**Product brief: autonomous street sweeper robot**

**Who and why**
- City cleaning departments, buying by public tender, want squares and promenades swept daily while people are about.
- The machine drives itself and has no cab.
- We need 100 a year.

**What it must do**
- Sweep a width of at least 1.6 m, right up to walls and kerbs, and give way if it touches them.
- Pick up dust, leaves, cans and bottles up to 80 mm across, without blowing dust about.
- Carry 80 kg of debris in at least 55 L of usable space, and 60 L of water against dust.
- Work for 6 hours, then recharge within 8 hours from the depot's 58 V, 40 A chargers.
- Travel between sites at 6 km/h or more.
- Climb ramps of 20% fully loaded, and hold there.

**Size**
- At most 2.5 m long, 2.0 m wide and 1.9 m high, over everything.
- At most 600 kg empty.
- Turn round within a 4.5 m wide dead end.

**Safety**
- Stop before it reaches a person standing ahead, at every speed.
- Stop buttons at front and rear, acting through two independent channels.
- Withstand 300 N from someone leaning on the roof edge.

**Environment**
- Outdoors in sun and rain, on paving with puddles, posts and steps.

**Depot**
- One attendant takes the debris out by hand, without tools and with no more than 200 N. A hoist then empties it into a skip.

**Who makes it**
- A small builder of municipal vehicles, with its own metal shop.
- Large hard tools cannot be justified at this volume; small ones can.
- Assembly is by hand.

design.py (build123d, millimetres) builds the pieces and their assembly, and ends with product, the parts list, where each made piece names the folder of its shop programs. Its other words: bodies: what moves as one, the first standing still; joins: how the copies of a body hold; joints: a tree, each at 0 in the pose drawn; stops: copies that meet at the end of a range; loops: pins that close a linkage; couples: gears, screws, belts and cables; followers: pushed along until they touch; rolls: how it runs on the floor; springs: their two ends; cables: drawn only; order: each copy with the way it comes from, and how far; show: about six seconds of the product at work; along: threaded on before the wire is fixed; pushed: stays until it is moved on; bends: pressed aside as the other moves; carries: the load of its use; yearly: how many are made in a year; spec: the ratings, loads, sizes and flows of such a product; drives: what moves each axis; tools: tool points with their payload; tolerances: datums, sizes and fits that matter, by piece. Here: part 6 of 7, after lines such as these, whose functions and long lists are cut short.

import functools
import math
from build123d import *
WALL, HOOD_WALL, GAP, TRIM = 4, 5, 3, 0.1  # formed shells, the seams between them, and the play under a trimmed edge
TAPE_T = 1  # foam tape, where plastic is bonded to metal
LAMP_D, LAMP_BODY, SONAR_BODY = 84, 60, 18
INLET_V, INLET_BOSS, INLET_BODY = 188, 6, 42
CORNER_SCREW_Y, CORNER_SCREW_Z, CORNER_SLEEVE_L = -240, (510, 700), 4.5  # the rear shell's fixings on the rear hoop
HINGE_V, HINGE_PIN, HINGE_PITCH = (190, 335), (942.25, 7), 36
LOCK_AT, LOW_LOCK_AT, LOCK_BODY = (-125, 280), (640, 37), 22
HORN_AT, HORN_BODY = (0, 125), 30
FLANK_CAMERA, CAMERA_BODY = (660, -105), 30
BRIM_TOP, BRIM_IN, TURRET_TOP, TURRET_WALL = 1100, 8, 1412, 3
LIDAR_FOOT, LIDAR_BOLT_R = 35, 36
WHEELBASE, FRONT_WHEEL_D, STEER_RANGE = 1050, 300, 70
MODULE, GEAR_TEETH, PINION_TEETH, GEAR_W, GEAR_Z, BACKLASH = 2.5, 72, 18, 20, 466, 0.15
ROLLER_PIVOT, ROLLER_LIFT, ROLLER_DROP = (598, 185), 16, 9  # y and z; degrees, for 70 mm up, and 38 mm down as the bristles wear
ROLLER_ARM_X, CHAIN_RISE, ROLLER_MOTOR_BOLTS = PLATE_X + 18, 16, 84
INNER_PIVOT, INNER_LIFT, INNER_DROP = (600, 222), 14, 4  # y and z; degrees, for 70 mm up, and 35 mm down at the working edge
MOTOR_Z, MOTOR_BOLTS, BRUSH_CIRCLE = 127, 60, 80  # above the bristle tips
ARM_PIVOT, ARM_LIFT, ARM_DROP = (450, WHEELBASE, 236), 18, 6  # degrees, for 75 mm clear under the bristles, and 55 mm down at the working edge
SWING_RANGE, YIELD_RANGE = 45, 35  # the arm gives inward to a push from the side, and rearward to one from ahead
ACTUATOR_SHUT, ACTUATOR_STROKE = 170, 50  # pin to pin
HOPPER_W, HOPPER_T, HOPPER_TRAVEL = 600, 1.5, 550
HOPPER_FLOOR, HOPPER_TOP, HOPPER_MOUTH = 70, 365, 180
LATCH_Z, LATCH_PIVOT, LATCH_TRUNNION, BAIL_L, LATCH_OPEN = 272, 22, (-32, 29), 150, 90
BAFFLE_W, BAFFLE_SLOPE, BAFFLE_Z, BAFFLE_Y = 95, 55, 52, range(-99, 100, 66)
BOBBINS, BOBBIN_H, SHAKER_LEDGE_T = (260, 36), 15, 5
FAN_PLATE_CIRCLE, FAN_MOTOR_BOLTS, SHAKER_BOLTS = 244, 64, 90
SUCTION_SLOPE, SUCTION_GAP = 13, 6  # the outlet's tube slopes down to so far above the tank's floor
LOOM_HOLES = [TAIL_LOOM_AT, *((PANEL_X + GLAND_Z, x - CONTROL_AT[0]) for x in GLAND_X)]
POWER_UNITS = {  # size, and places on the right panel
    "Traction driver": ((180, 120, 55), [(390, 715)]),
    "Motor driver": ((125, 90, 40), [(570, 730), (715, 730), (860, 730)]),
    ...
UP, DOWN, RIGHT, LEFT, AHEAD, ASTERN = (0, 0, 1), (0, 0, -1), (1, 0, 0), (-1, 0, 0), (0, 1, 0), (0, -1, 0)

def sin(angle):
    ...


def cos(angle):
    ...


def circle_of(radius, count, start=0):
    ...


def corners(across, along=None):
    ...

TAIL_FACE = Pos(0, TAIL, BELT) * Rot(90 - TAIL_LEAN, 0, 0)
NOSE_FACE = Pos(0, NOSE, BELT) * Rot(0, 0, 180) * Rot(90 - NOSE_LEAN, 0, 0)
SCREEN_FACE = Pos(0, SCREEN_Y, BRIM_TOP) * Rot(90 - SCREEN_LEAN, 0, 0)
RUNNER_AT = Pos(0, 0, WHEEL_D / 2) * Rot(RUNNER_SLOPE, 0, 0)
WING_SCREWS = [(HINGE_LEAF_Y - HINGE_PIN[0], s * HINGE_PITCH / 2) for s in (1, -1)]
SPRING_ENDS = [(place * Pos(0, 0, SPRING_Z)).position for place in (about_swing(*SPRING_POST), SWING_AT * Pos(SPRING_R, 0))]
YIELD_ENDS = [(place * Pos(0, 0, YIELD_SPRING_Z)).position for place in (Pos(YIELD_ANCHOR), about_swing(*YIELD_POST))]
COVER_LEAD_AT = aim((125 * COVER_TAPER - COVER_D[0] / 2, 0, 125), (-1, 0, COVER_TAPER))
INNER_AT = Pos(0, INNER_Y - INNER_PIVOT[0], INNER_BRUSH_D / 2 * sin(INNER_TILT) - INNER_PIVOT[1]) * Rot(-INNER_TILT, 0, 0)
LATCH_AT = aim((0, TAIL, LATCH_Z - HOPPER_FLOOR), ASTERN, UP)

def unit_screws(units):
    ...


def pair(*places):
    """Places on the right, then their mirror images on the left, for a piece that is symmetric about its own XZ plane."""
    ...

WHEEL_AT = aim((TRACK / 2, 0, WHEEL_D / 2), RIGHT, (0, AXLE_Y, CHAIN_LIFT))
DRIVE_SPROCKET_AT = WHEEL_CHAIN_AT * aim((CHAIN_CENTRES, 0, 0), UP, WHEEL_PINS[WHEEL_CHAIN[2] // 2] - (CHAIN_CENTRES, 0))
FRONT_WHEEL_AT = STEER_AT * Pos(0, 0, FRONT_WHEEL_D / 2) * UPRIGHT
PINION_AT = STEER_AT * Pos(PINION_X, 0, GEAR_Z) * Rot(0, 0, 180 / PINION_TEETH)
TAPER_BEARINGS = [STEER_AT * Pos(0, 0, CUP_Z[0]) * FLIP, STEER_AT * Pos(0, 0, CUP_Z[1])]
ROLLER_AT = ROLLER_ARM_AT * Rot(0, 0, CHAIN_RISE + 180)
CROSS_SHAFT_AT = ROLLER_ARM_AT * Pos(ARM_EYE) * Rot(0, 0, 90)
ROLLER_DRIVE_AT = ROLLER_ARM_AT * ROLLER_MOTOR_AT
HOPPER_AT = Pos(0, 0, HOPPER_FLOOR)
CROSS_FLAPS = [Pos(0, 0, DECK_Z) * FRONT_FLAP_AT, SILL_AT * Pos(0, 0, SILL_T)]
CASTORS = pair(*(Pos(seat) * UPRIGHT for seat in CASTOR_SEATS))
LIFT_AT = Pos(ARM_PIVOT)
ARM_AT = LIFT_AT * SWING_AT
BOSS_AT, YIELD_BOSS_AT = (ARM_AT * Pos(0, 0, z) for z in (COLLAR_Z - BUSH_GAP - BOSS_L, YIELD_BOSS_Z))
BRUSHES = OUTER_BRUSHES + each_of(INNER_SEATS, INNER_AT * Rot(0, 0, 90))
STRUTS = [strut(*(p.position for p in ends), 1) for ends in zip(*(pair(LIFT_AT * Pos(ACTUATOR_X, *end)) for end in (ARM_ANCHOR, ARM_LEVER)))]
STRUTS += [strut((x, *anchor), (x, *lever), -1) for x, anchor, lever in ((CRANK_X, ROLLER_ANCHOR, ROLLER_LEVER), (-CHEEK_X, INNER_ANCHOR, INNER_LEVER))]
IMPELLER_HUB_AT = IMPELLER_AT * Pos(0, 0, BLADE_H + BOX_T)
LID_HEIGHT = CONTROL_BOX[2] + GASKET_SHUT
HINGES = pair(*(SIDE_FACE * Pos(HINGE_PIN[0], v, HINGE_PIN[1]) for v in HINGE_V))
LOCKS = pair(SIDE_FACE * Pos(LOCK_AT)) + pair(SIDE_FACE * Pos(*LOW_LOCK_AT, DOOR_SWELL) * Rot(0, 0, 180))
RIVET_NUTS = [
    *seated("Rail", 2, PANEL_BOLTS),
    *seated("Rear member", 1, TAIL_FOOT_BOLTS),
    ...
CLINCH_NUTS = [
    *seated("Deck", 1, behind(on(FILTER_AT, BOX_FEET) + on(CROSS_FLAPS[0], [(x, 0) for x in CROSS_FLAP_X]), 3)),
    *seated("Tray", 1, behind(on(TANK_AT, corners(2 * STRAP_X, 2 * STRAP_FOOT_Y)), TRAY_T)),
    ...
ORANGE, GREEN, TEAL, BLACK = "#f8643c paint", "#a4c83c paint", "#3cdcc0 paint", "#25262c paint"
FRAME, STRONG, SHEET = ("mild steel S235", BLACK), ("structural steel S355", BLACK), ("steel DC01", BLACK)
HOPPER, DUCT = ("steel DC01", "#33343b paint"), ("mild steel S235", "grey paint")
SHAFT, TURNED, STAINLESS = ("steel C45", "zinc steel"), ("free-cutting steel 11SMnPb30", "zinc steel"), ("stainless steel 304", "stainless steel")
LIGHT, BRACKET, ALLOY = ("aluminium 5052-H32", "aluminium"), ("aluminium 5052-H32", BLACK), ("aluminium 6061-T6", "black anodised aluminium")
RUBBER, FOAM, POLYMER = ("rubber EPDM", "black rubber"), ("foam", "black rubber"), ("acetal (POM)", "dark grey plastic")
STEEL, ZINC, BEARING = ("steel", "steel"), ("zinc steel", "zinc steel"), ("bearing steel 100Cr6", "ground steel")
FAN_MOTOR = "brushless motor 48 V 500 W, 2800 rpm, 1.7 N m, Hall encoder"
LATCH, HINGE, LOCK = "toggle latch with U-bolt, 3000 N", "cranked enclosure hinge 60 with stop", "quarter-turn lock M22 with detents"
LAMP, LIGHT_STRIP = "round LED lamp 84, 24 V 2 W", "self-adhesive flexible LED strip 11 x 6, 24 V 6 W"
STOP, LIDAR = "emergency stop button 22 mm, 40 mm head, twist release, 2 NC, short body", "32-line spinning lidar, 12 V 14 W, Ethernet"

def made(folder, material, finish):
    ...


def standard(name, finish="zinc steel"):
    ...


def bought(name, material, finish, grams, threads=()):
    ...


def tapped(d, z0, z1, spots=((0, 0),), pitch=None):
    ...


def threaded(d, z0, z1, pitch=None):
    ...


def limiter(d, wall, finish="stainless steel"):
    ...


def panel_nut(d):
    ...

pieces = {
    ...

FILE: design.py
    "Front castor axle": made("front_castor_axle", *STRONG),
    "Hopper wheel": bought("nylon wheel 80 x 22, plain bore 12", "PA6", "dark grey plastic", 90),
    "Castor washer": bought("large washer ISO 7093 M6", *ZINC, 3),
    "Castor screw, thread lock": standard("ISO7380 M6x12"),
    "Latch base": bought(LATCH, *ZINC, 95),
    "Latch lever": bought(LATCH, *ZINC, 125),
    "Latch grip": bought(LATCH, "PVC", "#c8283c plastic", 12),
    "Latch bail": bought(LATCH, *ZINC, 120),
    "Latch screw, thread lock": standard("ISO7380 M5x10"),
    "Hopper switch": bought("inductive proximity switch M12 with a collar and side lead, range 8 mm, 24 V", "brass", "chrome", 30, threaded(12, 0, -24, 1.5)),
    # Filter and fan
    "Filter box side": made("filter_box_side", *DUCT),
    "Filter box front": made("filter_box_front", *DUCT),
    "Filter box rear": made("filter_box_rear", *DUCT),
    "Filter shelf": made("filter_shelf", *DUCT),
    "Baffle": made("baffle", *DUCT),
    "Shaker bar": made("shaker_bar", *DUCT),
    "Shaker ledge": made("shaker_ledge", *DUCT),
    "Bobbin": bought("rubber bobbin 20 x 15, M6 male and female, 55 Shore A", "rubber NR", "black rubber", 14, threaded(6, 0, -7) + tapped(6, BOBBIN_H, BOBBIN_H - 8)),
    "Bobbin screw, thread lock": standard("ISO7380 M6x12"),
    "Filter box bolt, thread lock": standard("ISO4017 M6x10"),
    "Shaker motor": bought("vibration motor 24 V 40 W, brushless, IP65", "aluminium", "blue paint", 1100),
    "Shaker bolt, thread lock": standard("ISO4017 M6x16"),
    "Filter": bought("pleated polyester panel filter 300 x 300 x 120, 4 m2", "polyester", "white plastic", 2400),
    "Filter gasket": made("filter_gasket", *FOAM),
    "Hatch gasket": made("hatch_gasket", *FOAM),
    "Filter hatch": made("filter_hatch", *DUCT),
    "Filter cover bolt, thread lock": standard("ISO4017 M6x16"),
    "Lid gasket": made("lid_gasket", *FOAM),
    "Gasket spacer": bought("spacer sleeve 10 x 6.4 x 4", *ZINC, 1.5),
    "Filter lid": made("filter_lid", *DUCT),
    "Fan scroll": made("fan_scroll", *DUCT),
    "Fan top": made("fan_top", *DUCT),
    "Outlet plate": made("outlet_plate", *DUCT),
    "Outlet spigot": made("outlet_spigot", *DUCT),
    "Exhaust hose": bought("shape-holding polyurethane duct with wire helix, bore 100", "TPU", "dark grey plastic", 280),
    "Hose clip": bought("worm drive hose clip 90 to 110", "stainless steel", "stainless steel", 35),
    "Fan motor plate": made("fan_motor_plate", *DUCT),
    "Fan plate bolt, thread lock": standard("ISO4017 M6x12"),
    "Fan motor": bought(FAN_MOTOR, "aluminium and steel", "dark grey paint", 3300, tapped(6, 0, -12, corners(FAN_MOTOR_BOLTS))),
    "Fan motor shaft": bought(FAN_MOTOR, *STEEL, 150, tapped(5, 42.5, 24.5)),
    "Fan motor screw, thread lock": standard("ISO7380 M6x12"),
    "Impeller": bought("centrifugal fan impeller 220 x 88, bore 14 with keyway, balanced to G 6.3", "aluminium", "aluminium", 620),
    "Impeller washer": bought("mudguard washer 5.3 x 20 x 1.5", *ZINC, 3),
    "Impeller screw, thread lock": standard("ISO7380 M5x12"),
    # Battery, water and electrics
    "Battery": bought("LiFePO4 battery 51.2 V 200 Ah with protection (BMS) and thermistors", "steel", "#2c4a78 paint", 95000),
    "Battery bolt, thread lock": standard("ISO4017 M8x16"),
    "Water tank": made("water_tank", "HDPE", "white plastic"),

    "Tank cap": bought("vented push-on filler cap 70", "rubber EPDM", "black rubber", 55),
    "Tank pad": made("tank_pad", *FOAM),
    "Tank strap": made("tank_strap", *STAINLESS),
    "Bracket bolt, thread lock": standard("ISO4017 M6x12"),
    "Strap bolt": standard("ISO4017 M6x16"),
    "Strap nut": standard("ISO7040 M6"),
    "Strainer": bought("barbed push-in tank outlet 18 with strainer and sloping suction tube", "PP", "black plastic", 20),
    "Tank bush": bought("top-hat tank seal for a 24 mm hole, bore 18", *RUBBER, 4),
    "Level switch": bought("barbed push-in capacitive level switch 18, 24 V", "PP", "white plastic", 15),
    "Pump": bought("diaphragm water pump 24 V 30 W, 4 bar, two outlets", "PP and steel", "black plastic", 600),
    "Pump screw, thread lock": standard("ISO7380 M5x10"),
    "Power panel": made("power_panel", *LIGHT),
    "Control panel": made("control_panel", *LIGHT),
    "Frame bolt, thread lock": standard("ISO4017 M6x16"),
    "Traction driver": bought("brushless traction controller 48 V 2 x 75 A, CAN, two-channel safe torque off, encoder outputs, IP65", "aluminium", "aluminium", 1700),
    "Motor driver": bought("brushless motor driver 48 V 40 A, CAN, encoder input, IP65", "aluminium", "aluminium", 550),
    "Brush driver": bought("two-channel brushless driver 48 V 2 x 10 A, CAN, IP65", "aluminium", "aluminium", 400),
    "Converter 24 V": bought("isolated DC-DC converter 48 V to 24 V, 20 A", "aluminium", "black paint", 650),
    "Converter 12 V": bought("isolated DC-DC converter 48 V to 12 V, 10 A", "aluminium", "black paint", 300),
    "Fuse block": bought("fuse block with minus bus bar, 8 ways, 58 V", "PBT-GF30 V0", "black plastic", 350),
    "Contactor": bought("DC contactor 200 A, coil 24 V with suppressor, mirror contact", "PBT-GF30 V0", "black plastic", 430),
    "Precharge resistor": bought("precharge unit, 100 ohm 50 W with a 24 V relay and a delayed output for the contactor's coil", "aluminium", "brass", 70),
    "Main fuse": bought("fuse 150 A 58 V in a covered holder", "PBT-GF30 V0", "black plastic", 110),
    "Charge fuse": bought("fuse 50 A 58 V in a covered holder, with a relay that the charger's pilot contact closes", "PBT-GF30 V0", "black plastic", 120),
    "Isolator": bought("battery isolator switch 250 A", "PA6-GF30 V0", "red plastic", 300),
    "Power unit screw, thread lock": standard("ISO7380 M5x8"),
    "Control box": made("control_box", *LIGHT),
    "Computer": bought("fanless navigation computer 12 V 40 W, Ethernet switch, CAN, camera, sonar and switch inputs", "aluminium", "black paint", 1200),
    "Safety relay": bought("configurable two-channel safety relay 24 V with speed and direction monitor, inputs for scanner, safety edges and switches, contacts 12 A", "PA6 V0", "yellow plastic", 340),
    "Navigation receiver": bought("satellite and inertial receiver with mobile and remote-control radio, 12 V", "aluminium", "blue paint", 250),
    "Control unit screw": standard("ISO7380 M5x10"),
    "Board standoff": bought("hexagon standoff M3 x 10, male and female", *ZINC, 2, threaded(3, 0, -6) + tapped(3, 10, 2.5)),
    "Body controller": made("body_controller", "FR4", "green"),
    "Board screw": standard("ISO7380 M3x6"),
    "Lid post": bought("hexagon standoff M5 x 85, male and female", *ZINC, 40, threaded(5, 0, -8) + tapped(5, LID_HEIGHT - 2, LID_HEIGHT - 14.5)),
    "Control gasket": made("control_gasket", *FOAM),
    "Control lid": made("control_lid", *LIGHT),
    "Control lid screw, thread lock": standard("ISO7380 M5x12"),
    "Small cable gland": bought("cable gland M12", "PA6", "black plastic", 5, threaded(12, 0, -9, 1.5)),
    "Small ring nut": panel_nut(12),
    "Cable gland": bought("cable gland M20 with a seal for several cables", "PA6", "black plastic", 12, threaded(20, 0, -9, 1.5)),
    "Gland nut": panel_nut(20),
    "Cable clip": bought("self-adhesive cable clip with a latch, 50 x 40", "PA6", "black plastic", 4),
    # Upper frame
    "Hoop foot": made("hoop_foot", *FRAME),
    "Roof hoop": made("roof_hoop", *FRAME),
    "Front hoop": made("front_hoop", *FRAME),
    "Rear side rail": made("rear_side_rail", *FRAME),
    "Front side rail": made("front_side_rail", *FRAME),
    "Hood tab": made("hood_tab", *FRAME),
    "Keeper": made("keeper", *FRAME),
    "Corner tab": made("corner_tab", *FRAME),
    "Door pad": made("door_pad", *FOAM),
    "Foot bolt": standard("ISO4017 M8x80"),
    "Foot nut": standard("ISO7040 M8"),
    "Platform": made("platform", *BRACKET),
    "Mast post": made("mast_post", "aluminium 6061-T6", "black paint"),
    "Mast head": made("mast_head", *BRACKET),
    "Pillar": made("pillar", *ALLOY),
    "Sensor bracket": made("sensor_bracket", *BRACKET),
    "Hood bearer": made("hood_bearer", *FRAME),
    "Nose stay": made("nose_stay", *FRAME),
    # Shells
    "Rear shell": made("rear_shell", "ABS", ORANGE),
    "Corner sleeve": limiter(6, CORNER_SLEEVE_L, ORANGE),
    "Corner screw": standard("ISO7380 M6x16", ORANGE),
    "Tail frame": made("tail_frame", *BRACKET),
    "Tail tape": bought("double-sided acrylic foam tape 1 mm, cut to the frame", "foam", "grey plastic", 35),
    "Tail frame bolt, thread lock": standard("ISO7380 M6x16"),
    "Tail top bolt, thread lock": standard("ISO7380 M6x12"),
    "Tail panel nut": standard("CLINCH M5"),
    "Panel seal": bought("self-adhesive EPDM strip 13 x 5", "rubber EPDM", "black rubber", 70),
    "Tail panel": made("tail_panel", "ABS", ORANGE),
    "Tail panel sleeve": limiter(5, WALL + TAPE_T, ORANGE),
    "Tail panel screw": standard("ISO7380 M5x12", ORANGE),
    "Number plate": made("number_plate", *LIGHT),
    "Rating plate": made("rating_plate", *LIGHT),
    "Charging inlet": bought("charging inlet 58 V 40 A with flap and interlock contact", "PA6-GF30 V0", "#3a3638 plastic", 90, threaded(INLET_BODY, 0, -20, 1.5)),
    "Inlet nut": panel_nut(INLET_BODY),
    "Lamp bezel": made("lamp_bezel", "ASA", "white plastic"),
    "Lamp": bought(LAMP, "PC", "black plastic", 75, threaded(LAMP_BODY, 0, -22, 1.5)),
    "Amber lens": bought(LAMP, "PC", "#ffe2b0 plastic", 15),
    "Red lens": bought(LAMP, "PC", "#d8203c plastic", 15),
    "White lens": bought(LAMP, "PC", "#d4d4d8 plastic", 15),
    "Lamp nut": panel_nut(LAMP_BODY),
    "Right light strip": bought(LIGHT_STRIP, "silicone", "white plastic", 70),
    "Left light strip": bought(LIGHT_STRIP, "silicone", "white plastic", 70),
    "Right rear skirt": made("right_rear_skirt", "ABS", BLACK),
    "Left rear skirt": made("left_rear_skirt", "ABS", BLACK),
    "Skirt bracket": made("skirt_bracket", *BRACKET),
    "Right side skirt": made("right_side_skirt", *SHEET),
    "Left side skirt": made("left_side_skirt", *SHEET),
    "Skirt rib": made("skirt_rib", *FRAME),
    "Short rib": made("short_rib", *FRAME),
    "Skirt hatch": made("skirt_hatch", *SHEET),
    "Bumper": made("bumper", "ABS", BLACK),
    "Contact strip": bought("flexible safety contact edge, 30 wide, 26 high, 1.35 m, self-adhesive, 8k2", *RUBBER, 720),
    "Front shell": made("front_shell", "ABS", GREEN),
    "Nose sleeve": limiter(6, WALL),
    "Nose screw": standard("ISO7380 M6x16"),
    "Horn": bought("panel sounder M30, 24 V 3 W, 95 dB, IP65", "PA6", "black plastic", 40, threaded(HORN_BODY, 0, -20, 1.5)),
    "Horn nut": panel_nut(HORN_BODY),
    "Hood": made("hood", "ABS", GREEN),
    "Filler seal": bought("self-adhesive EPDM collar for a 70 mm pipe, 120 across, 3 thick", *RUBBER, 26),
    "Hood sleeve": limiter(6, HOOD_WALL),
    "Hood screw": standard("ISO7380 M6x16"),
    "Antenna": bought("puck antenna for satellite and mobile radio, M16 stud", "ASA", "white plastic", 110, threaded(16, 0, -16, 1.5)),
    "Antenna nut": panel_nut(16),
    "Right door": made("right_door", "ABS", GREEN),
    "Left door": made("left_door", "ABS", GREEN),
    "Door tape": bought("double-sided acrylic foam tape 2 mm, cut to the frame", "foam", "grey plastic", 45),
    "Door rail": made("door_rail", "aluminium 6063-T6", "aluminium"),
    "Door post": made("door_post", "aluminium 6063-T6", "aluminium"),
    "Door vent": bought("weather louvre 160 x 164 with a flange", "ASA", GREEN, 150),
    "Hinge leaf": bought(HINGE, "stainless steel", "black paint", 110),
    "Hinge wing": bought(HINGE, "stainless steel", "black paint", 120, tapped(6, -HINGE_PIN[1] - WALL, -HINGE_PIN[1] - WALL - 6, WING_SCREWS)),
    "Hinge bolt, thread lock": standard("ISO4017 M6x16"),
    "Door sleeve": limiter(6, WALL),
    "Door screw": standard("ISO7380 M6x12"),
    "Lock body": bought(LOCK, "zinc", "black paint", 35, threaded(LOCK_BODY, 0, -18, 1.5)),
    "Lock barrel": bought(LOCK, "zinc", "chrome", 22, tapped(5, -20.5, -9)),
    "Lock cam": bought("cranked lock tongue 45, square hole 8", *ZINC, 20),
    "Lock screw, thread lock": standard("ISO7380 M5x8"),
    "Lock nut": panel_nut(LOCK_BODY),
    "Ultrasonic sensor": bought("ultrasonic sensor M18, 12 V", "PBT-GF30", "light grey plastic", 25, threaded(SONAR_BODY, 0, -20, 1.5)),
    "Sensor nut": panel_nut(SONAR_BODY),
    "Camera": bought("wide-angle camera M30, IP67", "aluminium", "black plastic", 70, threaded(CAMERA_BODY, 0, -20, 1.5)),
    "Camera nut": panel_nut(CAMERA_BODY),
    "Ground lidar": bought("hemispherical short-range lidar 60, 12 V 8 W, Ethernet, M30 stem, IP67", "aluminium", "black plastic", 240, threaded(CAMERA_BODY, 0, -20, 1.5)),
    # Turret and mast
    "Band": made("band", "ABS", "#26242c paint"),
    "Roof seal": bought("self-adhesive EPDM weather strip, 3 thick", *RUBBER, 110),
    "Rear camera": bought("hooded rear camera 76, M30 stem, IP67", "aluminium", "black plastic", 220, threaded(CAMERA_BODY, 0, -20, 1.5)),
    "Rear range sensor": bought("time-of-flight range sensor 58 x 48, M30 stem", "PC", "black plastic", 110, threaded(CAMERA_BODY, 0, -20, 1.5)),
    "Turret": made("turret", "ABS", TEAL),
    "Turret sleeve": limiter(6, TURRET_WALL, TEAL),
    "Turret screw": standard("ISO7380 M6x12", TEAL),
    "Screen bezel": made("screen_bezel", "ABS", TEAL),
    "Face plate": made("face_plate", "ASA", "#e6fafa plastic"),
    "Screen": bought("10 inch outdoor touch screen module, 12 V", "glass and aluminium", "#c4c8dc plastic", 750),
    "Screen tape": bought("double-sided acrylic foam tape 11 x 1", "foam", "grey plastic", 5),
    "Key switch": bought("key switch 19 mm, IP65", "brass", "chrome", 45, threaded(19, 0, -22, 1.5)),
    "Key switch nut": panel_nut(19),
    "Emergency stop button": bought(STOP, "PA6", "light grey plastic", 42, threaded(22, 0, -16, 1.5)),
    "Emergency stop head": bought(STOP, "PA6", "red plastic", 14),
    "Stop button nut": panel_nut(22),
    "Mast plate": made("mast_plate", *FRAME),
    "Guard hoop": made("guard_hoop", *FRAME),
    "Mast screw, nylon patch": standard("ISO7380 M6x16"),
    "Lidar pedestal": made("lidar_pedestal", *ALLOY),
    "Lidar": bought(LIDAR, "aluminium", "aluminium", 1000, tapped(5, 0, 12, circle_of(LIDAR_BOLT_R, 4))),
    "Lidar window": bought(LIDAR, "PC", "#1c3430 plastic", 90),
    "Lidar screw, nylon patch": standard("ISO7380 M5x50"),
}


def each(name, count, batch=1):
    """The names of one batch of a piece's copies; of two batches the first is on the right."""
    return [f"{name}-{(batch - 1) * count + k + 1}" for k in range(count)]


def by_use(name, **counts):
    """The names of a standard part's copies, by what they hold."""
    names = iter(each(name, sum(counts.values())))
    return {use: [next(names) for _ in range(count)] for use, count in counts.items()}


FRAME_BOLTS = by_use("Frame bolt, thread lock", panels=6, platform=4, pillars=4, stays=2, cross_bar=4, right_ribs=6, left_ribs=6)
BRACKET_BOLTS = by_use("Bracket bolt, thread lock", straps=4, sensors=2, bearers=2, right_skirt=2, left_skirt=2)
THUMB_SCREWS = by_use("Thumb screw, nylon patch", right_roller_door=2, left_roller_door=2, right_hatch=3, left_hatch=3)


def end_screw(n):
    return [f"End washer-{n}", f"End bolt, thread lock-{n}"]


def axis_of(place, way=UP):
    return tuple((place * Pos(way)).position - place.position)


def hinge(name, parent, place, way=UP, **more):
    return {"name": name, "type": "hinge", "on": parent, "moves": name, "at": tuple(place.position), "axis": axis_of(place, way), **more}


def join(kind, first, *others):
    return [[first, other, kind] for other in others]


def drive(joint, fixed, moving, rated, peak, speed, **more):
    return {"joint": joint, "by": [fixed, moving], "rated": rated, "peak": peak, "speed": speed, **more}


SIDES = ((1, "right", 1), (2, "left", -1))  # copy number, name, sign of x

# ---- Bodies, joints and drives
bodies = {
    "chassis": ["Rail-1"],
    "steering": ["Kingpin-1", "Fork crown-1", *each("Fork cheek", 2), "Foot guard-1", *each("Kingpin bearing inner ring", 2), "Kingpin key-1", "Steering gear-1", "Kingpin washer-1", "Kingpin nut-1",
                 *each("Front bearing inner ring", 2), "Axle sleeve-1", *each("Axle spacer", 2), "Front axle bolt-1", "Front axle nut-1"],
    "steering pinion": ["Servo shaft-1", "Steering pinion-1", *end_screw(11)],
    "front wheel": ["Front rim-1", "Front tyre-1", *each("Front bearing outer ring", 2)],
    "roller lift": ["Cross shaft-1", "Drive arm-1", "Idler arm-1", "Idler hub-1", "Idler key-1", "Idler washer-1", "Idler bolt, nylon patch-1", "Roller crank-1", "Arm collar-1", "Collar pin-1",
                    "Thrust washer-1", *each("Roller bearing housing", 2), *each("Bearing bolt, thread lock", 4), "Roller motor-1",
                    *each("Roller motor bolt, thread lock", 4), "Roller chain-1", *each("Guard post", 2), "Chain guard-1", *each("Guard screw, thread lock", 2)],
    "roller": ["Roller shaft-1", "Roller brush-1", *each("String disc", 2), *each("Disc screw, thread lock", 4), "Drive pin-1", "Roller sleeve-1",
               *each("Roller bearing inner ring", 2), *each("Bearing grub screw", 2), "Roller sprocket-1", "Sprocket pin-1"],
    "roller motor shaft": ["Roller motor shaft-1", "Sprocket-3", *end_screw(12)],
    "inner lift": ["Lift tube-3", *each("Lift bush", 2, 3), *each("Inner cheek", 2), "Inner beam-1", *each("Inner bracket", 2), *each("Brush motor", 2, 2), *each("Brush motor screw, thread lock", 8, 2)],
    "fan": ["Fan motor shaft-1", "Impeller-1", "Impeller washer-1", "Impeller screw, thread lock-1"],
    "hopper": ["Hopper pan-1", "Right hopper side-1", "Left hopper side-1", "Hopper tie-1", "Hopper backing-1", "Hopper handle-1", *each("Hopper skid", 2), *each("Hopper eye", 2), *each("Front hopper eye", 2),
               "Rear castor axle-1", "Front castor axle-1", *each("Castor washer", 4), *each("Castor screw, thread lock", 4), "Latch base-1", *each("Latch screw, thread lock", 4)],
    "latch lever": ["Latch lever-1", "Latch grip-1"],
    "latch bail": ["Latch bail-1"],
}
joints = [
    hinge("steering", "chassis", TAPER_BEARINGS[0], DOWN, range=[-STEER_RANGE, STEER_RANGE]),
    hinge("steering pinion", "chassis", PINION_AT),
    hinge("front wheel", "steering", FRONT_WHEEL_AT, DOWN),
    hinge("roller lift", "chassis", CROSS_SHAFT_AT, DOWN, range=[-ROLLER_DROP, ROLLER_LIFT]),
    hinge("roller", "roller lift", ROLLER_AT),
    hinge("roller motor shaft", "roller lift", ROLLER_DRIVE_AT * Pos(0, 0, ROLLER_ARM_X)),
    hinge("inner lift", "chassis", Pos(0, *INNER_PIVOT), RIGHT, range=[-INNER_DROP, INNER_LIFT]),
    hinge("fan", "chassis", IMPELLER_HUB_AT),
    {"name": "hopper", "type": "slide", "on": "chassis", "moves": "hopper", "at": (0, 0, HOPPER_FLOOR), "axis": axis_of(RUNNER_AT, ASTERN), "range": [0, HOPPER_TRAVEL],
     "comes_out": True, "after": {"latch lever": LATCH_OPEN}},
    # Off the hook, lever and bail swing further than this
    hinge("latch lever", "hopper", HOPPER_AT * LATCH_AT * Pos(0, 0, LATCH_PIVOT), AHEAD, range=[0, LATCH_OPEN], holds_by=["Latch bail-1", "Latch hook-1"]),
    hinge("latch bail", "latch lever", HOPPER_AT * LATCH_AT * Pos(LATCH_TRUNNION[0], 0, LATCH_TRUNNION[1]), ASTERN, range=[0, LATCH_OPEN]),
]
couples = [
    {"follows": "steering pinion", "drive": "steering", "ratio": -GEAR_TEETH / PINION_TEETH, "between": ["Steering pinion-1", "Steering gear-1"]},
    {"follows": "roller motor shaft", "drive": "roller", "between": ["Sprocket-3", "Roller sprocket-1"], "belt": "Roller chain-1"},
]
drives = [  # the lifts have no brake, but their actuators' screws lock themselves
    drive("steering", "Steering servo-1", "Servo shaft-1", 100, 200, 40),
    drive("roller lift", "Roller actuator-1", "Roller actuator rod-1", 150, 150, 5.4, brake=True),
    drive("inner lift", "Inner actuator-1", "Inner actuator rod-1", 75, 75, 8, brake=True),
    drive("roller", "Roller motor-1", "Roller motor shaft-1", 11.5, 24, 3600),
    drive("fan", "Fan motor-1", "Fan motor shaft-1", 1.7, 3.4, 16800),
]
stops = [{"joint": "hopper", "at": 0, "between": ["Right hopper side-1", "Mouth cheek-1"]}]
loops, springs = [], []

for n, side, s in SIDES:
    bodies |= {
        f"{side} wheel": [f"Wheel hub-{n}", *each("Hub bearing outer ring", 2, n), f"Hub seal-{n}", f"Wheel sprocket-{n}", *each("Sprocket bolt, thread lock", 4, n),
                          f"Rear rim-{n}", f"Rear tyre-{n}", *each("Wheel bolt", 4, n)],
        f"{side} half shaft": [f"Half shaft-{n}", f"Sprocket-{n}", *end_screw(4 + n)],
        f"{side} arm lift": [f"Lift tube-{n}", f"Lift plate-{n}", f"Lift lever-{n}", *each("Lift bush", 2, n), f"Swing boss-{n + 2}", *each("Swing bush", 2, n + 2),
                             *each("Stop pin", 2, 2 * n), *each("Stop sleeve", 2, 2 * n), f"Yield anchor-{n}", f"Yield spring-{n}", f"Arm switch-{n}", f"Small ring nut-{n + 2}"],
        f"{side} arm yield": [f"Yield plate-{n}", f"Swing pin-{n}", *each("Stop pin", 2, 2 * n - 1), *each("Stop sleeve", 2, 2 * n - 1),
                              f"Short spring post-{n}", f"Yield post-{n}", f"Arm spring-{n}", *end_screw(8 + n), *end_screw(13 + n)],
        f"{side} arm swing": [f"Swing boss-{n}", *each("Swing bush", 2, n), f"Swing arm-{n}", f"Swing tail-{n}", f"Guard disc-{n}", f"Guard trim-{n}", f"Long spring post-{n}", f"Nozzle-{n}", f"Nozzle nut, thread lock-{n}",
                              f"Brush motor-{n}", *each("Brush motor screw, thread lock", 4, n), f"Motor cover-{n}", f"Grommet-{n}", *each("Cover sleeve", 4, n), *each("Cover screw, nylon patch", 4, n)],
        f"{side} hopper wheel": [f"Hopper wheel-{2 * n - 1}"],
        f"{side} front hopper wheel": [f"Hopper wheel-{2 * n}"],
        f"{side} door": [f"{side.title()} door-1", *each("Hinge wing", 2, n), *each("Door sleeve", 4, n), *each("Door screw", 4, n), f"Door tape-{n}", *each("Door rail", 2, n), f"Door vent-{n}",
                         *(f"{name}-{k}" for name in ("Door post", "Lock body", "Lock nut") for k in (n, n + 2))],
        f"{side} lock": [f"Lock barrel-{n}", f"Lock cam-{n}", f"Lock screw, thread lock-{n}"],
        f"{side} lower lock": [f"Lock barrel-{n + 2}", f"Lock cam-{n + 2}", f"Lock screw, thread lock-{n + 2}"],
    }
    mine = lambda place: Pos(pair(place)[n - 1].position)
    joints += [
        hinge(f"{side} wheel", "chassis", mine(WHEEL_AT), LEFT),
        hinge(f"{side} half shaft", "chassis", mine(DRIVE_SPROCKET_AT), LEFT),
        hinge(f"{side} arm lift", "chassis", mine(LIFT_AT), RIGHT, range=[-ARM_DROP, ARM_LIFT]),
        hinge(f"{side} arm yield", f"{side} arm lift", mine(YIELD_BOSS_AT), (0, 0, -s), range=[0, YIELD_RANGE]),
        hinge(f"{side} arm swing", f"{side} arm yield", mine(ARM_AT), (0, 0, s), range=[0, SWING_RANGE]),
        hinge(f"{side} hopper wheel", "hopper", mine(CASTORS[0]), RIGHT),
        hinge(f"{side} front hopper wheel", "hopper", mine(CASTORS[1]), RIGHT),
        hinge(f"{side} door", "chassis", HINGES[2 * n - 2], AHEAD, range=[0, 110], after={f"{side} lock": 90, f"{side} lower lock": 90}, holds_by="hand"),
        hinge(f"{side} lock", f"{side} door", LOCKS[n - 1], range=[0, 90], holds_by=[f"Lock barrel-{n}", f"Lock body-{n}"]),
        hinge(f"{side} lower lock", f"{side} door", LOCKS[n + 1], (0, 0, s), range=[0, 90], holds_by=[f"Lock barrel-{n + 2}", f"Lock body-{n + 2}"]),
    ]
    couples.append({"follows": f"{side} half shaft", "drive": f"{side} wheel", "between": [f"Sprocket-{n}", f"Wheel sprocket-{n}"], "belt": f"Wheel chain-{n}"})
    drives += [
        drive(f"{side} wheel", "Transaxle-1", f"Half shaft-{n}", 103, 158, 600, brake=True),
        drive(f"{side} arm lift", f"Arm actuator-{n}", f"Arm actuator rod-{n}", 66, 66, 8.5, brake=True),
    ]
    for joint, parent, finger, batch, reach, spring, ends in (
        ("swing", "yield", "Swing tail", 2 * n - 1, SWING_RANGE, "Arm spring", SPRING_ENDS),
        ("yield", "lift", "Yield plate", 2 * n, YIELD_RANGE, "Yield spring", YIELD_ENDS),
    ):
        stops += [{"joint": f"{side} arm {joint}", "at": at, "between": [f"{finger}-{n}", sleeve]} for at, sleeve in zip((0, reach), each("Stop sleeve", 2, batch))]
        hooks = [tuple(mine(LIFT_AT * Pos(end)).position) for end in ends]
        springs.append({"copy": f"{spring}-{n}", "from": [f"{side} arm {parent}", hooks[0]], "to": [f"{side} arm {joint}", hooks[1]]})

BRUSH_NAMES = [f"{side} {row} brush" for row in ("outer", "inner") for side in ("right", "left")]
BRUSH_COPIES = [*each("Outer brush", 2), *each("Inner brush", 2)]
for n, (name, parent, place) in enumerate(zip(BRUSH_NAMES, ("right arm swing", "left arm swing", "inner lift", "inner lift"), BRUSHES), 1):
    bodies[name] = [f"Brush motor shaft-{n}", f"Brush hub-{n}", BRUSH_COPIES[n - 1], *each("Brush bolt, thread lock", 4, n), *end_screw(n)]
    joints.append(hinge(name, parent, place * Pos(0, 0, MOTOR_Z), UP if n % 2 else DOWN))
    drives.append(drive(name, f"Brush motor-{n}", f"Brush motor shaft-{n}", 10, 20, 720))

# Each loop's pin lies at the end of its slot, as it does while the brush hangs on it
ACTUATORS = [(lifts, f"{piece} actuator-{n}", f"{piece} actuator rod-{n}") for lifts, piece, n in (("right arm", "Arm", 1), ("left arm", "Arm", 2), ("roller", "Roller", 1), ("inner", "Inner", 1))]
for n, ((lifts, case, ram), (anchor, pin)) in enumerate(zip(ACTUATORS, STRUTS), 1):
    out = (pin.position - anchor.position).length - ACTUATOR_SHUT
    bodies[f"{lifts} actuator"] = [case, f"Clevis pin-{2 * n - 1}", f"E-clip-{2 * n - 1}"]
    bodies[f"{lifts} rod"] = [ram, f"Clevis pin-{2 * n}", f"E-clip-{2 * n}"]
    joints += [
        hinge(f"{lifts} actuator", "chassis", Pos(anchor.position), RIGHT, range=[-15, 15]),
        {**hinge(f"{lifts} rod", f"{lifts} actuator", anchor, range=[-out, ACTUATOR_STROKE - out]), "type": "slide"},
    ]
    loops.append({"between": [f"{lifts} rod", f"{lifts} lift"], "at": tuple(pin.position), "axis": RIGHT})

# ---- Joins: MIG welds on steel, TIG on aluminium; glue is an elastic polyurethane adhesive or the part's own tape
# The weather strips in the shells' seams and the sealant under the filter box are left out
MEMBERS = [*each("Cross member", 5), "Rear member-1", "Front member-1"]
joins = [
    *join("weld", "Rear member-1", "Latch hook-1"),
    *join("weld", "Tray-1", "Cross member-2", "Cross member-3", "Cross member-4", *each("Weld nut", 4)),
    *([tube, f"Rivet nut-{k}", "crimp"] for k, (tube, _) in enumerate(RIVET_NUTS, 1)),
    *([sheet, f"Clinch nut-{k}", "press"] for k, (sheet, _) in enumerate(CLINCH_NUTS, 1)),
    *join("weld", "Steering plate-1", "Cross member-5", "Front member-1", *each("Stop post", 2)),
    *join("weld", "Rail-2", "Roller anchor-1"),
    *join("weld", "Cross member-3", "Roller anchor-2", *each("Inner lug", 2)),
    *join("weld", "Rear bay floor-1", "Rail-1", "Outrigger-2", "Outrigger-3"),
    *join("weld", "Control bay floor-1", "Rail-2", "Outrigger-5", "Outrigger-6"),
    *join("weld", "Bumper beam-1", "Front member-1", *each("Arm lug", 2, 2), *each("Bumper tab", 2)),
    *join("glue", "Toe bar-1", "Toe strip-1"),
    *join("weld", "Toe bar-1", "Scanner shelf-1"),
    *join("press", "Steering plate-1", *each("Servo dowel", 2)),
    *join("press", "Lift tube-3", *each("Lift bush", 2, 3)),
    *join("glue", "Deck-1", "Hopper seal-1", *each("Hopper buffer", 2)),
    *([clip, tube, "glue"] for clip, tube in zip(each("Cable clip", 5), [*each("Front outrigger", 2), *["Cross member-4"] * 3])),
    *join("weld", "Fork crown-1", "Kingpin-1", *each("Fork cheek", 2)),
    *join("weld", "Foot guard-1", *each("Fork cheek", 2)),
    *join("press", "Kingpin housing-1", *each("Kingpin bearing outer ring", 2), *each("Kingpin seal", 2)),
    *join("press", "Front rim-1", *each("Front bearing outer ring", 2)),
    *join("weld", "Drive arm-1", "Cross shaft-1"),
    *join("weld", "Idler arm-1", "Idler hub-1"),
    *join("weld", "Roller crank-1", "Arm collar-1"),
    *join("press", "Drive pin-1", "Roller shaft-1"),
    *join("press", "Sprocket pin-1", "Roller sprocket-1", "Roller shaft-1"),
    *join("press", "Collar pin-1", "Arm collar-1", "Cross shaft-1"),
    *join("weld", "Hopper backing-1", "Hopper pan-1", "Hopper handle-1"),
    *join("weld", "Hopper pan-1", *each("Hopper eye", 2), *each("Front hopper eye", 2)),
    *join("glue", "Latch grip-1", "Latch lever-1"),  # its maker dips it on
    *join("weld", "Fan scroll-1", "Filter lid-1", "Fan top-1", "Outlet plate-1"),
    *join("weld", "Outlet plate-1", "Outlet spigot-1"),
    *join("clamp", "Exhaust hose-1", "Hose clip-1", "Outlet spigot-1"),
    *join("glue", "Filter shelf-1", "Filter gasket-1"),
    *join("press", "Water tank-1", "Tank cap-1", *each("Tank bush", 2)),
    *join("press", "Tank bush-1", "Strainer-1"),
    *join("press", "Tank bush-2", "Level switch-1"),
    *join("glue", "Control lid-1", "Control gasket-1"),
    *join("weld", "Mast post-1", "Platform-1", "Mast head-1"),
    *join("press", "Tail frame-1", *each("Tail panel nut", 4)),
    *join("weld", "Mast plate-1", "Guard hoop-1"),
    *join("glue", "Tail tape-1", "Tail frame-1", "Rear shell-1", "Panel seal-1"),
    *join("glue", "Tail panel-1", "Number plate-1", "Rating plate-1"),
    *join("glue", "Rear shell-1", "Right light strip-1", "Left light strip-1"),
    *join("glue", "Bumper-1", "Contact strip-1"),
    *join("glue", "Roof seal-1", "Band-1"),
    *join("glue", "Filler seal-1", "Hood-1"),
    *join("weld", "Roof hoop-1", *each("Corner tab", 4)),
    *join("glue", "Turret-1", "Screen bezel-1", "Face plate-1"),
    *join("glue", "Screen tape-1", "Turret-1", "Screen-1"),
]
for n, side, s in SIDES:
    joins += [
        *join("weld", f"Rail-{n}", *MEMBERS, *each("Outrigger", 3, n), f"Front outrigger-{n}", f"Side plate-{n}", f"Axle pad-{n}"),
        *join("weld", f"Mudguard-{n}", f"Rail-{n}", *each("Outrigger", 3, n)[:2]),
        *join("weld", f"Front bay floor-{n}", f"Rail-{n}", f"Outrigger-{3 * n}", f"Front outrigger-{n}"),
        *join("weld", f"Seal web-{n}", "Deck-1", f"Seal ledge-{n}"),
        *join("glue", f"Seal ledge-{n}", f"Rim seal-{n}"),
        *join("glue", f"Roller door-{n}", f"Slot seal-{n}"),
        *join("weld", f"Toe hanger-{n}", "Front member-1", "Toe bar-1"),
        *join("weld", f"Side plate-{n}", "Deck-1", f"Stub axle-{n}", f"Runner-{n}", f"Mouth cheek-{n}", "Sill-1"),
        *join("weld", f"Runner-{n}", f"Stub axle-{n}"),
        *join("weld", f"Chain case cover-{n}", f"Chain case rim-{n}"),
        *join("weld", f"Front outrigger-{n}", f"Arm lug-{n}", f"Arm lug-{n + 2}", f"Arm anchor-{n}"),
        *join("press", f"Side plate-{n}", f"Cross shaft bush-{n}"),
        *join("glue", f"Tank strap-{n}", f"Tank pad-{n}"),
        *join("press", f"Wheel hub-{n}", *each("Hub bearing outer ring", 2, n), f"Hub seal-{n}"),
        *join("weld", f"Lift plate-{n}", f"Lift tube-{n}", f"Lift lever-{n}", f"Swing boss-{n + 2}", *each("Stop pin", 2, 2 * n), f"Yield anchor-{n}"),
        *join("weld", f"Yield plate-{n}", f"Swing pin-{n}", *each("Stop pin", 2, 2 * n - 1), f"Short spring post-{n}", f"Yield post-{n}"),
        *join("press", f"Lift tube-{n}", *each("Lift bush", 2, n)),
        *[[pin, sleeve, "press"] for pin, sleeve in zip(each("Stop pin", 4, n), each("Stop sleeve", 4, n))],
        *join("weld", f"Swing arm-{n}", f"Swing boss-{n}", f"Guard disc-{n}"),
        *join("weld", f"Swing tail-{n}", f"Swing boss-{n}", f"Swing arm-{n}", f"Long spring post-{n}"),
        *join("clamp", f"Guard disc-{n}", f"Guard trim-{n}"),
        *join("weld", f"Inner cheek-{n}", "Lift tube-3", "Inner beam-1"),
        *join("weld", f"Inner bracket-{n}", "Inner beam-1"),
        *join("press", f"Swing boss-{n + 2}", *each("Swing bush", 2, n + 2)),
        *join("press", f"Swing boss-{n}", *each("Swing bush", 2, n)),
        *join("weld", f"{side.title()} hopper side-1", "Hopper pan-1", "Hopper tie-1", f"Hopper skid-{n}", f"Front hopper eye-{n}", "Rear castor axle-1", "Front castor axle-1"),
        *join("weld", f"Filter box side-{n}", "Filter box front-1", "Filter box rear-1", "Filter shelf-1", *each("Baffle", len(BAFFLE_Y)), f"Shaker ledge-{n}"),
        *[[foot, hoop, "weld"] for foot, hoop in zip(each("Hoop foot", 3, n), [*each("Roof hoop", 2), "Front hoop-1"])],
        *join("weld", f"Rear side rail-{n}", *each("Roof hoop", 2), f"Hood tab-{2 * n - 1}"),
        *join("weld", f"Front side rail-{n}", "Roof hoop-2", "Front hoop-1", f"Hood tab-{2 * n}"),
        *join("weld", "Roof hoop-1", f"Keeper-{n}"),
        *join("weld", f"Outrigger-{3 * n}", f"Keeper-{n + 2}"),
        *([f"Keeper-{k}", f"Door pad-{k}", "glue"] for k in (n, n + 2)),
        *([rail, f"Door post-{k}", "weld"] for rail in each("Door rail", 2, n) for k in (n, n + 2)),
        *join("glue", f"Door tape-{n}", f"{side.title()} door-1", *each("Door rail", 2, n), f"Door post-{n}", f"Door post-{n + 2}"),
        *join("glue", f"{side.title()} door-1", f"Door vent-{n}"),
        *join("glue", f"{side.title()} rear skirt-1", f"Skirt bracket-{n}", f"Skirt rib-{2 * n - 1}", f"{side.title()} light strip-1"),
        *join("weld", f"{side.title()} side skirt-1", f"Short rib-{n}", f"Skirt rib-{2 * n}"),
    ]


# ---- Order of assembly


def put(way, travel, *names):
    return {"put": list(names), "from": way, "travel": travel}


def steer(path, *names):
    """In along several straight moves, given from its place outward."""
    return {"put": list(names), "path": path}


def stack(way, travel, *names):
    """One after the other, from the same side; a list goes on in one step."""
    return [put(way, travel, *([name] if isinstance(name, str) else name)) for name in names]


def aside(name, first, *steps):
    return {"group": name, "steps": [{"put": [first] if isinstance(first, str) else first}, *steps]}


def group(name, way, travel, first, *steps):
    """Built aside on its first piece, then brought in as one."""
    return [aside(name, first, *steps), put(way, travel, "@" + name)]


def nuts(*holders):
    """Sets the captive nuts of these copies; those that come from one side go in one step."""
    sides = {}
    for name, seats_of in (("Rivet nut", RIVET_NUTS), ("Clinch nut", CLINCH_NUTS)):
        for k, (holder, place) in enumerate(seats_of, 1):
            if holder in holders:
                sides.setdefault(tuple(round(v, 5) for v in axis_of(place)), []).append(f"{name}-{k}")
    return [put(way, 15, *names) for way, names in sides.items()]


def with_nuts(way, travel, *holders):
    """Sheet pieces that get their clinch nuts first."""
    return [step for holder in holders for step in group(holder.lower(), way, travel, holder, *nuts(holder))]


def ways(place):
    return axis_of(place), axis_of(place, DOWN)


def bearing(name, n):
    return [f"{name} bearing outer ring-{n}", f"{name} bearing inner ring-{n}"]


def flange_unit(n, way):
    return stack(way, 40, [f"Roller bearing housing-{n}", f"Roller bearing inner ring-{n}"], each("Bearing bolt, thread lock", 2, n))


def brush_drive(n):
    up, down = ways(BRUSHES[n - 1])
    return [put(up, 60, f"Brush motor-{n}", f"Brush motor shaft-{n}"), put(down, 30, *each("Brush motor screw, thread lock", 4, n))]


def brush(n):
    return stack(axis_of(BRUSHES[n - 1], DOWN), 60, f"Brush hub-{n}", *end_screw(n), BRUSH_COPIES[n - 1], each("Brush bolt, thread lock", 4, n))


FLANKS = [(n, side, (s, 0, 0), (-s, 0, 0)) for n, side, s in SIDES]
(TAIL_OUT, TAIL_IN), (NOSE_OUT, NOSE_IN), (SCREEN_OUT, SCREEN_IN) = map(ways, (TAIL_FACE, NOSE_FACE, SCREEN_FACE))

# The chassis
order = [{"put": ["Rail-1"]}, put(LEFT, 60, *MEMBERS), put(LEFT, 60, "Rail-2"), *with_nuts(DOWN, 80, "Deck-1"), put(ASTERN, 60, "Latch hook-1")]
order += stack(DOWN, 80, each("Seal web", 2), each("Seal ledge", 2))
order += group("tray", UP, 60, "Tray-1", *nuts("Tray-1"), put(DOWN, 15, *each("Weld nut", 4)))
order += [put(UP, 60, "Steering plate-1", *each("Axle pad", 2)), put(DOWN, 140, *each("Stop post", 2))]
for n, side, out, back in FLANKS:
    order += group(f"{side} side plate", out, 100, f"Side plate-{n}", put(back, 30, f"Runner-{n}", f"Mouth cheek-{n}"), put(out, 70, f"Stub axle-{n}"))
    order += [put(out, 60, *each("Outrigger", 3, n), f"Front outrigger-{n}"), put(AHEAD, 100, f"Arm lug-{n}", f"Arm lug-{n + 2}", f"Arm anchor-{n}")]
order += [put(DOWN, 200, *each("Roller anchor", 2), *each("Inner lug", 2), "Sill-1", *each("Toe hanger", 2)), put(AHEAD, 250, "Bumper beam-1", "Toe bar-1")]
order += [put(ASTERN, 40, *each("Keeper", 2, 2)), *with_nuts(UP, 40, *each("Mudguard", 2))]
order += [put(UP, 120, *each("Bumper tab", 2)), steer([(0, 0, 10), (0, 120, 0)], "Scanner shelf-1"), put(UP, 40, "Rear bay floor-1", "Control bay floor-1", *each("Front bay floor", 2))]
order += [put(UP, 20, *each("Bay grommet", 2), *each("Loom grommet", len(LOOM_HOLES))), put(RIGHT, 20, "Door pad-3"), put(LEFT, 20, "Door pad-4")]
order += nuts(*each("Rail", 2), *MEMBERS, *each("Outrigger", 6))
order += [put(DOWN, 60, "Hopper seal-1", *each("Hopper buffer", 2), *each("Cable clip", 5)), put(DOWN, 60, *each("Rim seal", 2))]
for n, side, out, back in FLANKS:
    from_below = [tuple(25 * v for v in axis_of(RUNNER_AT)), (70 * back[0], 0, 0), (0, -60, 0), (0, 0, -300)]
    liner_nuts = [f"Rivet nut-{k}" for k, (holder, _) in enumerate(RIVET_NUTS, 1) if holder == f"Runner-{n}"]
    order += [steer(from_below, *names) for names in (liner_nuts, [f"Runner liner-{n}"], each("Liner washer", 3, n), each("Liner screw, thread lock", 3, n))]
order += [put(RIGHT, 40, "Hopper switch-1"), put(LEFT, 40, "Small ring nut-2")]

# Traction
order += [put(UP, 200, "Transaxle-1", *each("Half shaft", 2)), put(UP, 40, *each("Transaxle bolt, thread lock", 4))]
for n, side, out, back in FLANKS:
    order += group(f"{side} hub", out, 140, f"Wheel hub-{n}", *stack(back, 70, bearing("Hub", 2 * n - 1), f"Hub seal-{n}", f"Wheel sprocket-{n}", each("Sprocket bolt, thread lock", 4, n)),
                   *stack(out, 70, f"Hub spacer-{n}", bearing("Hub", 2 * n)))
    order += stack(out, 60, f"Axle washer-{n}", f"Axle nut-{n}", f"Sprocket-{n}", *end_screw(4 + n))
    order += [{"put": [f"Wheel chain-{n}"], "in_place": "opened"}, put(out, 40, f"Cross shaft bush-{n}")]
    order += [put(out, 60, f"Rider hub-{n}", f"Chain rider-{n}", *each("Chain case post", 2, n))]
    order += [steer([(90 * back[0], 0, 0), (0, 0, -350)], name) for name in (f"Rider washer-{n}", f"Rider bolt, thread lock-{n}")]
    order += [*group(f"{side} chain case", out, 180, f"Chain case cover-{n}", put(back, 30, f"Chain case rim-{n}")), put(out, 20, *each("Chain case screw, thread lock", 2, n))]
    order += stack(UP, 120, f"Sprocket guard-{n}", each("Chain case screw, thread lock", 2, n + 2))

# Steering
order += group("steering head", DOWN, 150, "Kingpin housing-1", *stack(DOWN, 50, bearing("Kingpin", 1), "Kingpin seal-1"), *stack(UP, 50, bearing("Kingpin", 2), "Kingpin seal-2"))
order += [put(UP, 40, *each("Housing bolt, thread lock", 6))]
order += group("fork", DOWN, 250, "Fork crown-1", put(UP, 30, "Kingpin-1"), put(RIGHT, 30, "Fork cheek-1"), put(LEFT, 30, "Fork cheek-2"), put(AHEAD, 60, "Foot guard-1"))
order += [steer([(5, 0, 0), (0, 0, 80)], "Kingpin key-1")]
order += stack(UP, 80, "Steering gear-1", "Kingpin washer-1", "Kingpin nut-1", each("Gear guard post", 2), "Gear guard-1", each("Guard screw, thread lock", 2, 2))
order += stack(UP, 80, "Servo bracket-1", each("Servo dowel", 2), each("Servo bracket bolt, thread lock", 2))
order += group("steering drive", UP, 80, ["Steering servo-1", "Servo shaft-1"], *stack(DOWN, 40, "Steering pinion-1", *end_screw(11)))
order += [put(UP, 30, *each("Servo screw, thread lock", 4))]
order += group("front wheel", DOWN, 350, ["Front rim-1", "Front tyre-1"], put(RIGHT, 30, *bearing("Front", 1)), *stack(LEFT, 100, "Axle sleeve-1", bearing("Front", 2)))
order += [put(DOWN, 170, *each("Axle spacer", 2)), put(RIGHT, 190, "Front axle bolt-1"), put(LEFT, 40, "Front axle nut-1")]

# The inner brushes' frame
INNER_PINS = [[steer([(45, 0, 0), (0, 0, -400)], f"Clevis pin-{n}"), steer([(0, -20, 0), (0, 0, -400)], f"E-clip-{n}")] for n in (7, 8)]
order += [put(DOWN, 400, *ACTUATORS[3][1:]), *INNER_PINS[0]]
order += group("inner frame", DOWN, 350, "Inner cheek-1", put(RIGHT, 400, "Lift tube-3", "Inner beam-1"), put(LEFT, 300, "Inner cheek-2"), put(axis_of(INNER_AT, DOWN), 30, *each("Inner bracket", 2)),
               put(RIGHT, 30, "Lift bush-5"), put(LEFT, 30, "Lift bush-6"), *brush_drive(3), *brush_drive(4))
order += [steer([(160, 0, 0), (0, 0, -250)], "Lift pin-3"), *(steer([(-30, 0, 0), (0, 0, -250)], name) for name in end_screw(13))]
order += INNER_PINS[1]

# The roller slides onto its shaft from the left. To change it, skirt hatch, idler arm (one bolt, one grub screw) and door come off
DOORS = [aside(f"{side} roller door", f"Roller door-{n}", *nuts(f"Roller door-{n}"), *stack(out, 20, f"Slot seal-{n}", f"Side flap-{n}", f"Side flap strip-{n}", each("Flap bolt, thread lock", 2, n))) for n, side, out, back in FLANKS]
DOOR_STEPS = [[DOORS[n - 1], *stack(out, 80, f"@{side} roller door", THUMB_SCREWS[f"{side}_roller_door"] + each("Side flap screw, nylon patch", 2, n))] for n, side, out, back in FLANKS]
for n, flap, bolts in ((1, "Front flap-1", each("Flap bolt, thread lock", 4, 2)), (2, "Cross flap-1", each("Cross flap bolt, thread lock", 4))):
    path = [tuple(20 * v for v in axis_of(CROSS_FLAPS[n - 1])), (0, 0, -200)]
    order += [steer(path, flap), steer(path, f"Cross flap strip-{n}"), steer(path, *bolts)]
order += [*DOOR_STEPS[0], put(DOWN, 350, *ACTUATORS[2][1:]), *group("roller crank", DOWN, 250, "Roller crank-1", put(RIGHT, 30, "Arm collar-1"))]
order += [put(LEFT, 50, *each("Clevis pin", 2, 3)), steer([(0, -20, 0), (30, 0, 0), (0, 0, -400)], *each("E-clip", 2, 3)), put(DOWN, 200, "Thrust washer-1")]
order += group("drive arm", RIGHT, 720, "Drive arm-1", put(LEFT, 30, "Cross shaft-1"))
order += [put(DOWN, 50, "Collar pin-1"), steer([(-52, 0, 0), (0, -45, -60), (0, 0, -300)], "Roller motor-1", "Roller motor shaft-1"), put(RIGHT, 30, *each("Roller motor bolt, thread lock", 4))]
order += [*flange_unit(1, RIGHT), put(RIGHT, 780, "Roller shaft-1"), steer([tuple(50 * v for v in axis_of(ROLLER_AT, RIGHT)), (0, 0, -200)], "Drive pin-1")]
order += group("roller", LEFT, 700, "Roller brush-1", *(step for n, side, out, back in FLANKS for step in stack(out, 30, f"String disc-{n}", each("Disc screw, thread lock", 2, n))))

order += [put(LEFT, 90, "Roller sleeve-1"), *DOOR_STEPS[1], put(UP, 10, "Idler key-1"), *group("idler arm", LEFT, 60, "Idler arm-1", put(LEFT, 30, "Idler hub-1"))]
order += [*stack(LEFT, 30, "Idler washer-1", "Idler bolt, nylon patch-1"), *flange_unit(2, LEFT), put(AHEAD, 10, *each("Bearing grub screw", 2))]
order += stack(RIGHT, 50, "Sprocket-3", *end_screw(12), "Roller sprocket-1") + [steer([tuple(50 * v for v in axis_of(ROLLER_AT, LEFT)), (0, 0, -200)], "Sprocket pin-1"), {"put": ["Roller chain-1"], "in_place": "opened"}]
order += stack(RIGHT, 80, each("Guard post", 2), "Chain guard-1", each("Guard screw, thread lock", 2))

# The outer brushes' arms
for n, side, out, back in FLANKS:
    order += [put(DOWN, 300, *ACTUATORS[n - 1][1:])]
    order += group(f"{side} lift arm", DOWN, 150, f"Lift plate-{n}", put(DOWN, 60, f"Lift tube-{n}", *each("Stop pin", 2, 2 * n)), put(UP, 70, f"Swing boss-{n + 2}", f"Lift lever-{n}", f"Yield anchor-{n}"),
                   put(out, 30, f"Lift bush-{2 * n - 1}"), put(back, 30, f"Lift bush-{2 * n}"), put(DOWN, 50, *each("Stop sleeve", 2, 2 * n), f"Swing bush-{2 * n + 4}", f"Arm switch-{n}"),
                   put(UP, 40, f"Swing bush-{2 * n + 3}", f"Small ring nut-{n + 2}"))
    order += [put(out, 170, f"Lift pin-{n}"), *stack(back, 30, *end_screw(6 + n))]
    order += [put(out, 50, *each("Clevis pin", 2, n)), put(ASTERN, 20, *each("E-clip", 2, n))]
    order += group(f"{side} yield plate", DOWN, 120, f"Yield plate-{n}", put(UP, 70, f"Swing pin-{n}", f"Short spring post-{n}", f"Yield post-{n}"),
                   *stack(DOWN, 30, each("Stop pin", 2, 2 * n - 1), each("Stop sleeve", 2, 2 * n - 1)))
    order += stack(UP, 30, *end_screw(13 + n), f"Yield spring-{n}")
    up, down = ways(BRUSHES[n - 1])
    order += group(f"{side} swing arm", DOWN, 120, f"Swing arm-{n}", *stack(UP, 60, f"Swing boss-{n}", f"Swing tail-{n}", f"Long spring post-{n}"), put(down, 30, f"Guard disc-{n}"),
                   put(UP, 30, f"Swing bush-{2 * n - 1}"), put(DOWN, 30, f"Swing bush-{2 * n}"), put(axis_of(BRUSHES[n - 1], RIGHT), 180, f"Guard trim-{n}"),
                   put(down, 40, f"Nozzle-{n}"), put(up, 40, f"Nozzle nut, thread lock-{n}"), *brush_drive(n))
    order += [*stack(DOWN, 30, *end_screw(8 + n)), put(UP, 20, f"Arm spring-{n}")]
    order += group(f"{side} motor cover", up, 220, f"Motor cover-{n}", put(axis_of(BRUSHES[n - 1] * COVER_LEAD_AT), 15, f"Grommet-{n}"))
    order += [put(up, 20, *each("Cover sleeve", 4, n)), put(up, 20, *each("Cover screw, nylon patch", 4, n))]

# Filter and fan
order += group("filter box", UP, 400, "Filter box side-1", *nuts("Filter box side-1"), put(LEFT, 30, "Filter shelf-1", *each("Baffle", len(BAFFLE_Y))), *with_nuts(LEFT, 30, "Filter box side-2"), put(UP, 100, *each("Shaker ledge", 2)),
               put(AHEAD, 30, "Filter box front-1"), *with_nuts(ASTERN, 30, "Filter box rear-1"), steer([(0, 0, 20), (0, -330, 0)], "Filter gasket-1"),
               put(AHEAD, 20, "Small cable gland-1"), put(ASTERN, 20, "Small ring nut-1"),
               aside("shaker", "Shaker bar-1", *stack(UP, 30, ["Shaker motor-1", *each("Bobbin", 4)], each("Shaker bolt, thread lock", 2))),
               steer([(0, 80, 0), (0, 0, 120)], "@shaker"), put(UP, 20, *each("Bobbin screw, thread lock", 4)))
order += [put(UP, 20, *each("Filter box bolt, thread lock", 4)), *stack(UP, 30, "Lid gasket-1", each("Gasket spacer", 4))]
order += group("fan housing", UP, 60, "Filter lid-1", *nuts("Filter lid-1"), put(UP, 30, "Fan scroll-1"), *stack(LEFT, 40, "Outlet plate-1", "Outlet spigot-1"), *with_nuts(UP, 30, "Fan top-1"))
order += [put(UP, 25, *each("Filter cover bolt, thread lock", 4, 2))]
order += group("fan motor", UP, 80, "Fan motor plate-1", put(UP, 60, "Fan motor-1", "Fan motor shaft-1"), put(DOWN, 20, *each("Fan motor screw, thread lock", 4)),
               *stack(DOWN, 90, "Impeller-1", "Impeller washer-1", "Impeller screw, thread lock-1"))
order += [put(UP, 25, *each("Fan plate bolt, thread lock", 3)), *group("exhaust", LEFT, 50, "Exhaust hose-1", put(RIGHT, 30, "Hose clip-1"))]
order += [put(ASTERN, 330, "Filter-1"), *stack(ASTERN, 25, "Hatch gasket-1", each("Gasket spacer", 4, 2), "Filter hatch-1", each("Filter cover bolt, thread lock", 4))]

# Water, battery and electrics
order += [put(UP, 300, "Water tank-1"), *stack(LEFT, 60, each("Tank bush", 2), "Level switch-1"),
          steer([(-16, 0, 0), (-230 * cos(SUCTION_SLOPE), 0, 230 * sin(SUCTION_SLOPE))], "Strainer-1"), *stack(UP, 485, each("Tank pad", 2), each("Tank strap", 2), each("Tank strap", 2, 2)), put(UP, 20, *BRACKET_BOLTS["straps"])]
order += [put(AHEAD, 30, *each("Strap bolt", 2)), put(ASTERN, 20, *each("Strap nut", 2)), put(UP, 480, "Battery-1"), put(UP, 25, *each("Battery bolt, thread lock", 4))]
order += stack(UP, 500, ["Power panel-1", "Control panel-1"], FRAME_BOLTS["panels"])
order += stack(RIGHT, 80, [copy for name, (size, spots) in POWER_UNITS.items() for copy in each(name, len(spots))], each("Power unit screw, thread lock", len(unit_screws(POWER_UNITS))))
order += group("control box", LEFT, 100, "Control box-1", put(UP, 20, *each("Cable gland", 5), "Cable gland-12"), put(DOWN, 12, *each("Gland nut", 5), "Gland nut-12"),
               put(DOWN, 12, *each("Cable gland", 5, 2)), put(UP, 12, *each("Gland nut", 5, 2)), put(ASTERN, 20, "Cable gland-11"), put(AHEAD, 12, "Gland nut-11"))
order += stack(LEFT, 100, [*each("Lid post", 4), *each("Board standoff", 4), "Pump-1"], ["Computer-1", "Safety relay-1", "Navigation receiver-1", "Body controller-1"],
               [*each("Control unit screw", 6), *each("Board screw", 4), *each("Pump screw, thread lock", 2)], "Control gasket-1", "Control lid-1", each("Control lid screw, thread lock", 4))

# The upper frame, and then the rear wheels
order += [aside("upper frame", "Roof hoop-1", *stack(AHEAD, 40, [*each("Rear side rail", 2), *each("Keeper", 2)], "Roof hoop-2", each("Front side rail", 2), "Front hoop-1"),
               put(DOWN, 30, *each("Hoop foot", 6)), *with_nuts(UP, 30, *each("Hood tab", 4)), *with_nuts(ASTERN, 30, *each("Corner tab", 4)),
               *nuts(*each("Roof hoop", 2), "Front hoop-1"), put(RIGHT, 20, "Door pad-1"), put(LEFT, 20, "Door pad-2"))]
order += [steer([(0, 0, 20), (0, -6, 0), (0, 0, 500)], "@upper frame")]
order += [put(DOWN, 90, *each("Foot bolt", 12)), *(steer([(0, 0, 20), (0, -28, 0), (250 * s, 0, 0)], *each("Foot nut", 6, n)) for n, side, s in SIDES)]
order += [step for n, side, out, back in FLANKS for step in stack(out, 130, [f"Rear rim-{n}", f"Rear tyre-{n}"], each("Wheel bolt", 4, n))]
order += group("platform", UP, 80, "Platform-1", *nuts("Platform-1"),
               *stack(UP, 30, "Mast post-1", "Mast head-1", "Sensor bracket-1", BRACKET_BOLTS["sensors"], each("Pillar", 4)), put(DOWN, 20, *FRAME_BOLTS["pillars"]))
order += [put(UP, 20, *FRAME_BOLTS["platform"]), *with_nuts(AHEAD, 80, *each("Hood bearer", 2), *each("Nose stay", 2)), put(UP, 20, *BRACKET_BOLTS["bearers"]), put(DOWN, 20, *FRAME_BOLTS["stays"]), put(AHEAD, 20, *FRAME_BOLTS["cross_bar"])]
order += [put(UP, 520, "Band-1"), put(ASTERN, 80, "Rear camera-1", "Rear range sensor-1"), steer([(0, 130, 0), (0, 0, 200)], "Camera nut-4", "Camera nut-5")]

# Skirts and shells
order += [put(AHEAD, 120, "Safety scanner-1", "Safety scanner window-1"), steer([(0, 0, 45), (0, 150, 0)], *each("Scanner screw, thread lock", 4))]
for n, side, out, back in FLANKS:
    outward, inward = ways(LOCKS[n - 1])
    ribs, rib_bolts = [*each("Skirt rib", 2, n), f"Short rib-{n}"], FRAME_BOLTS[f"{side}_ribs"]
    order += group(f"{side} rear skirt", out, 260, f"{side.title()} rear skirt-1", put(TAIL_IN, 30, f"Skirt bracket-{n}"), put(back, 30, ribs[0]))
    order += [put(out, 20, *BRACKET_BOLTS[f"{side}_skirt"]), put(ASTERN, 20, *rib_bolts[:2])]
    order += [put(outward, 80, *each("Hinge leaf", 2, n), *each("Hinge wing", 2, n)), steer([(0, -80, 0), (200 * out[0], 0, 0)], *each("Hinge bolt, thread lock", 4, n))]
    order += group(f"{side} side skirt", out, 120, f"{side.title()} side skirt-1", *nuts(f"{side.title()} side skirt-1"), put(back, 30, *ribs[1:]), put(outward, 40, *each("Ultrasonic sensor", 2, n + 2), f"Camera-{n + 1}"),
                   put(inward, 40, *each("Sensor nut", 2, n + 2), f"Camera nut-{n + 1}")) + [put(AHEAD, 20, *rib_bolts[2:])]
    order += stack(outward, 30, f"Skirt hatch-{n}", THUMB_SCREWS[f"{side}_hatch"])
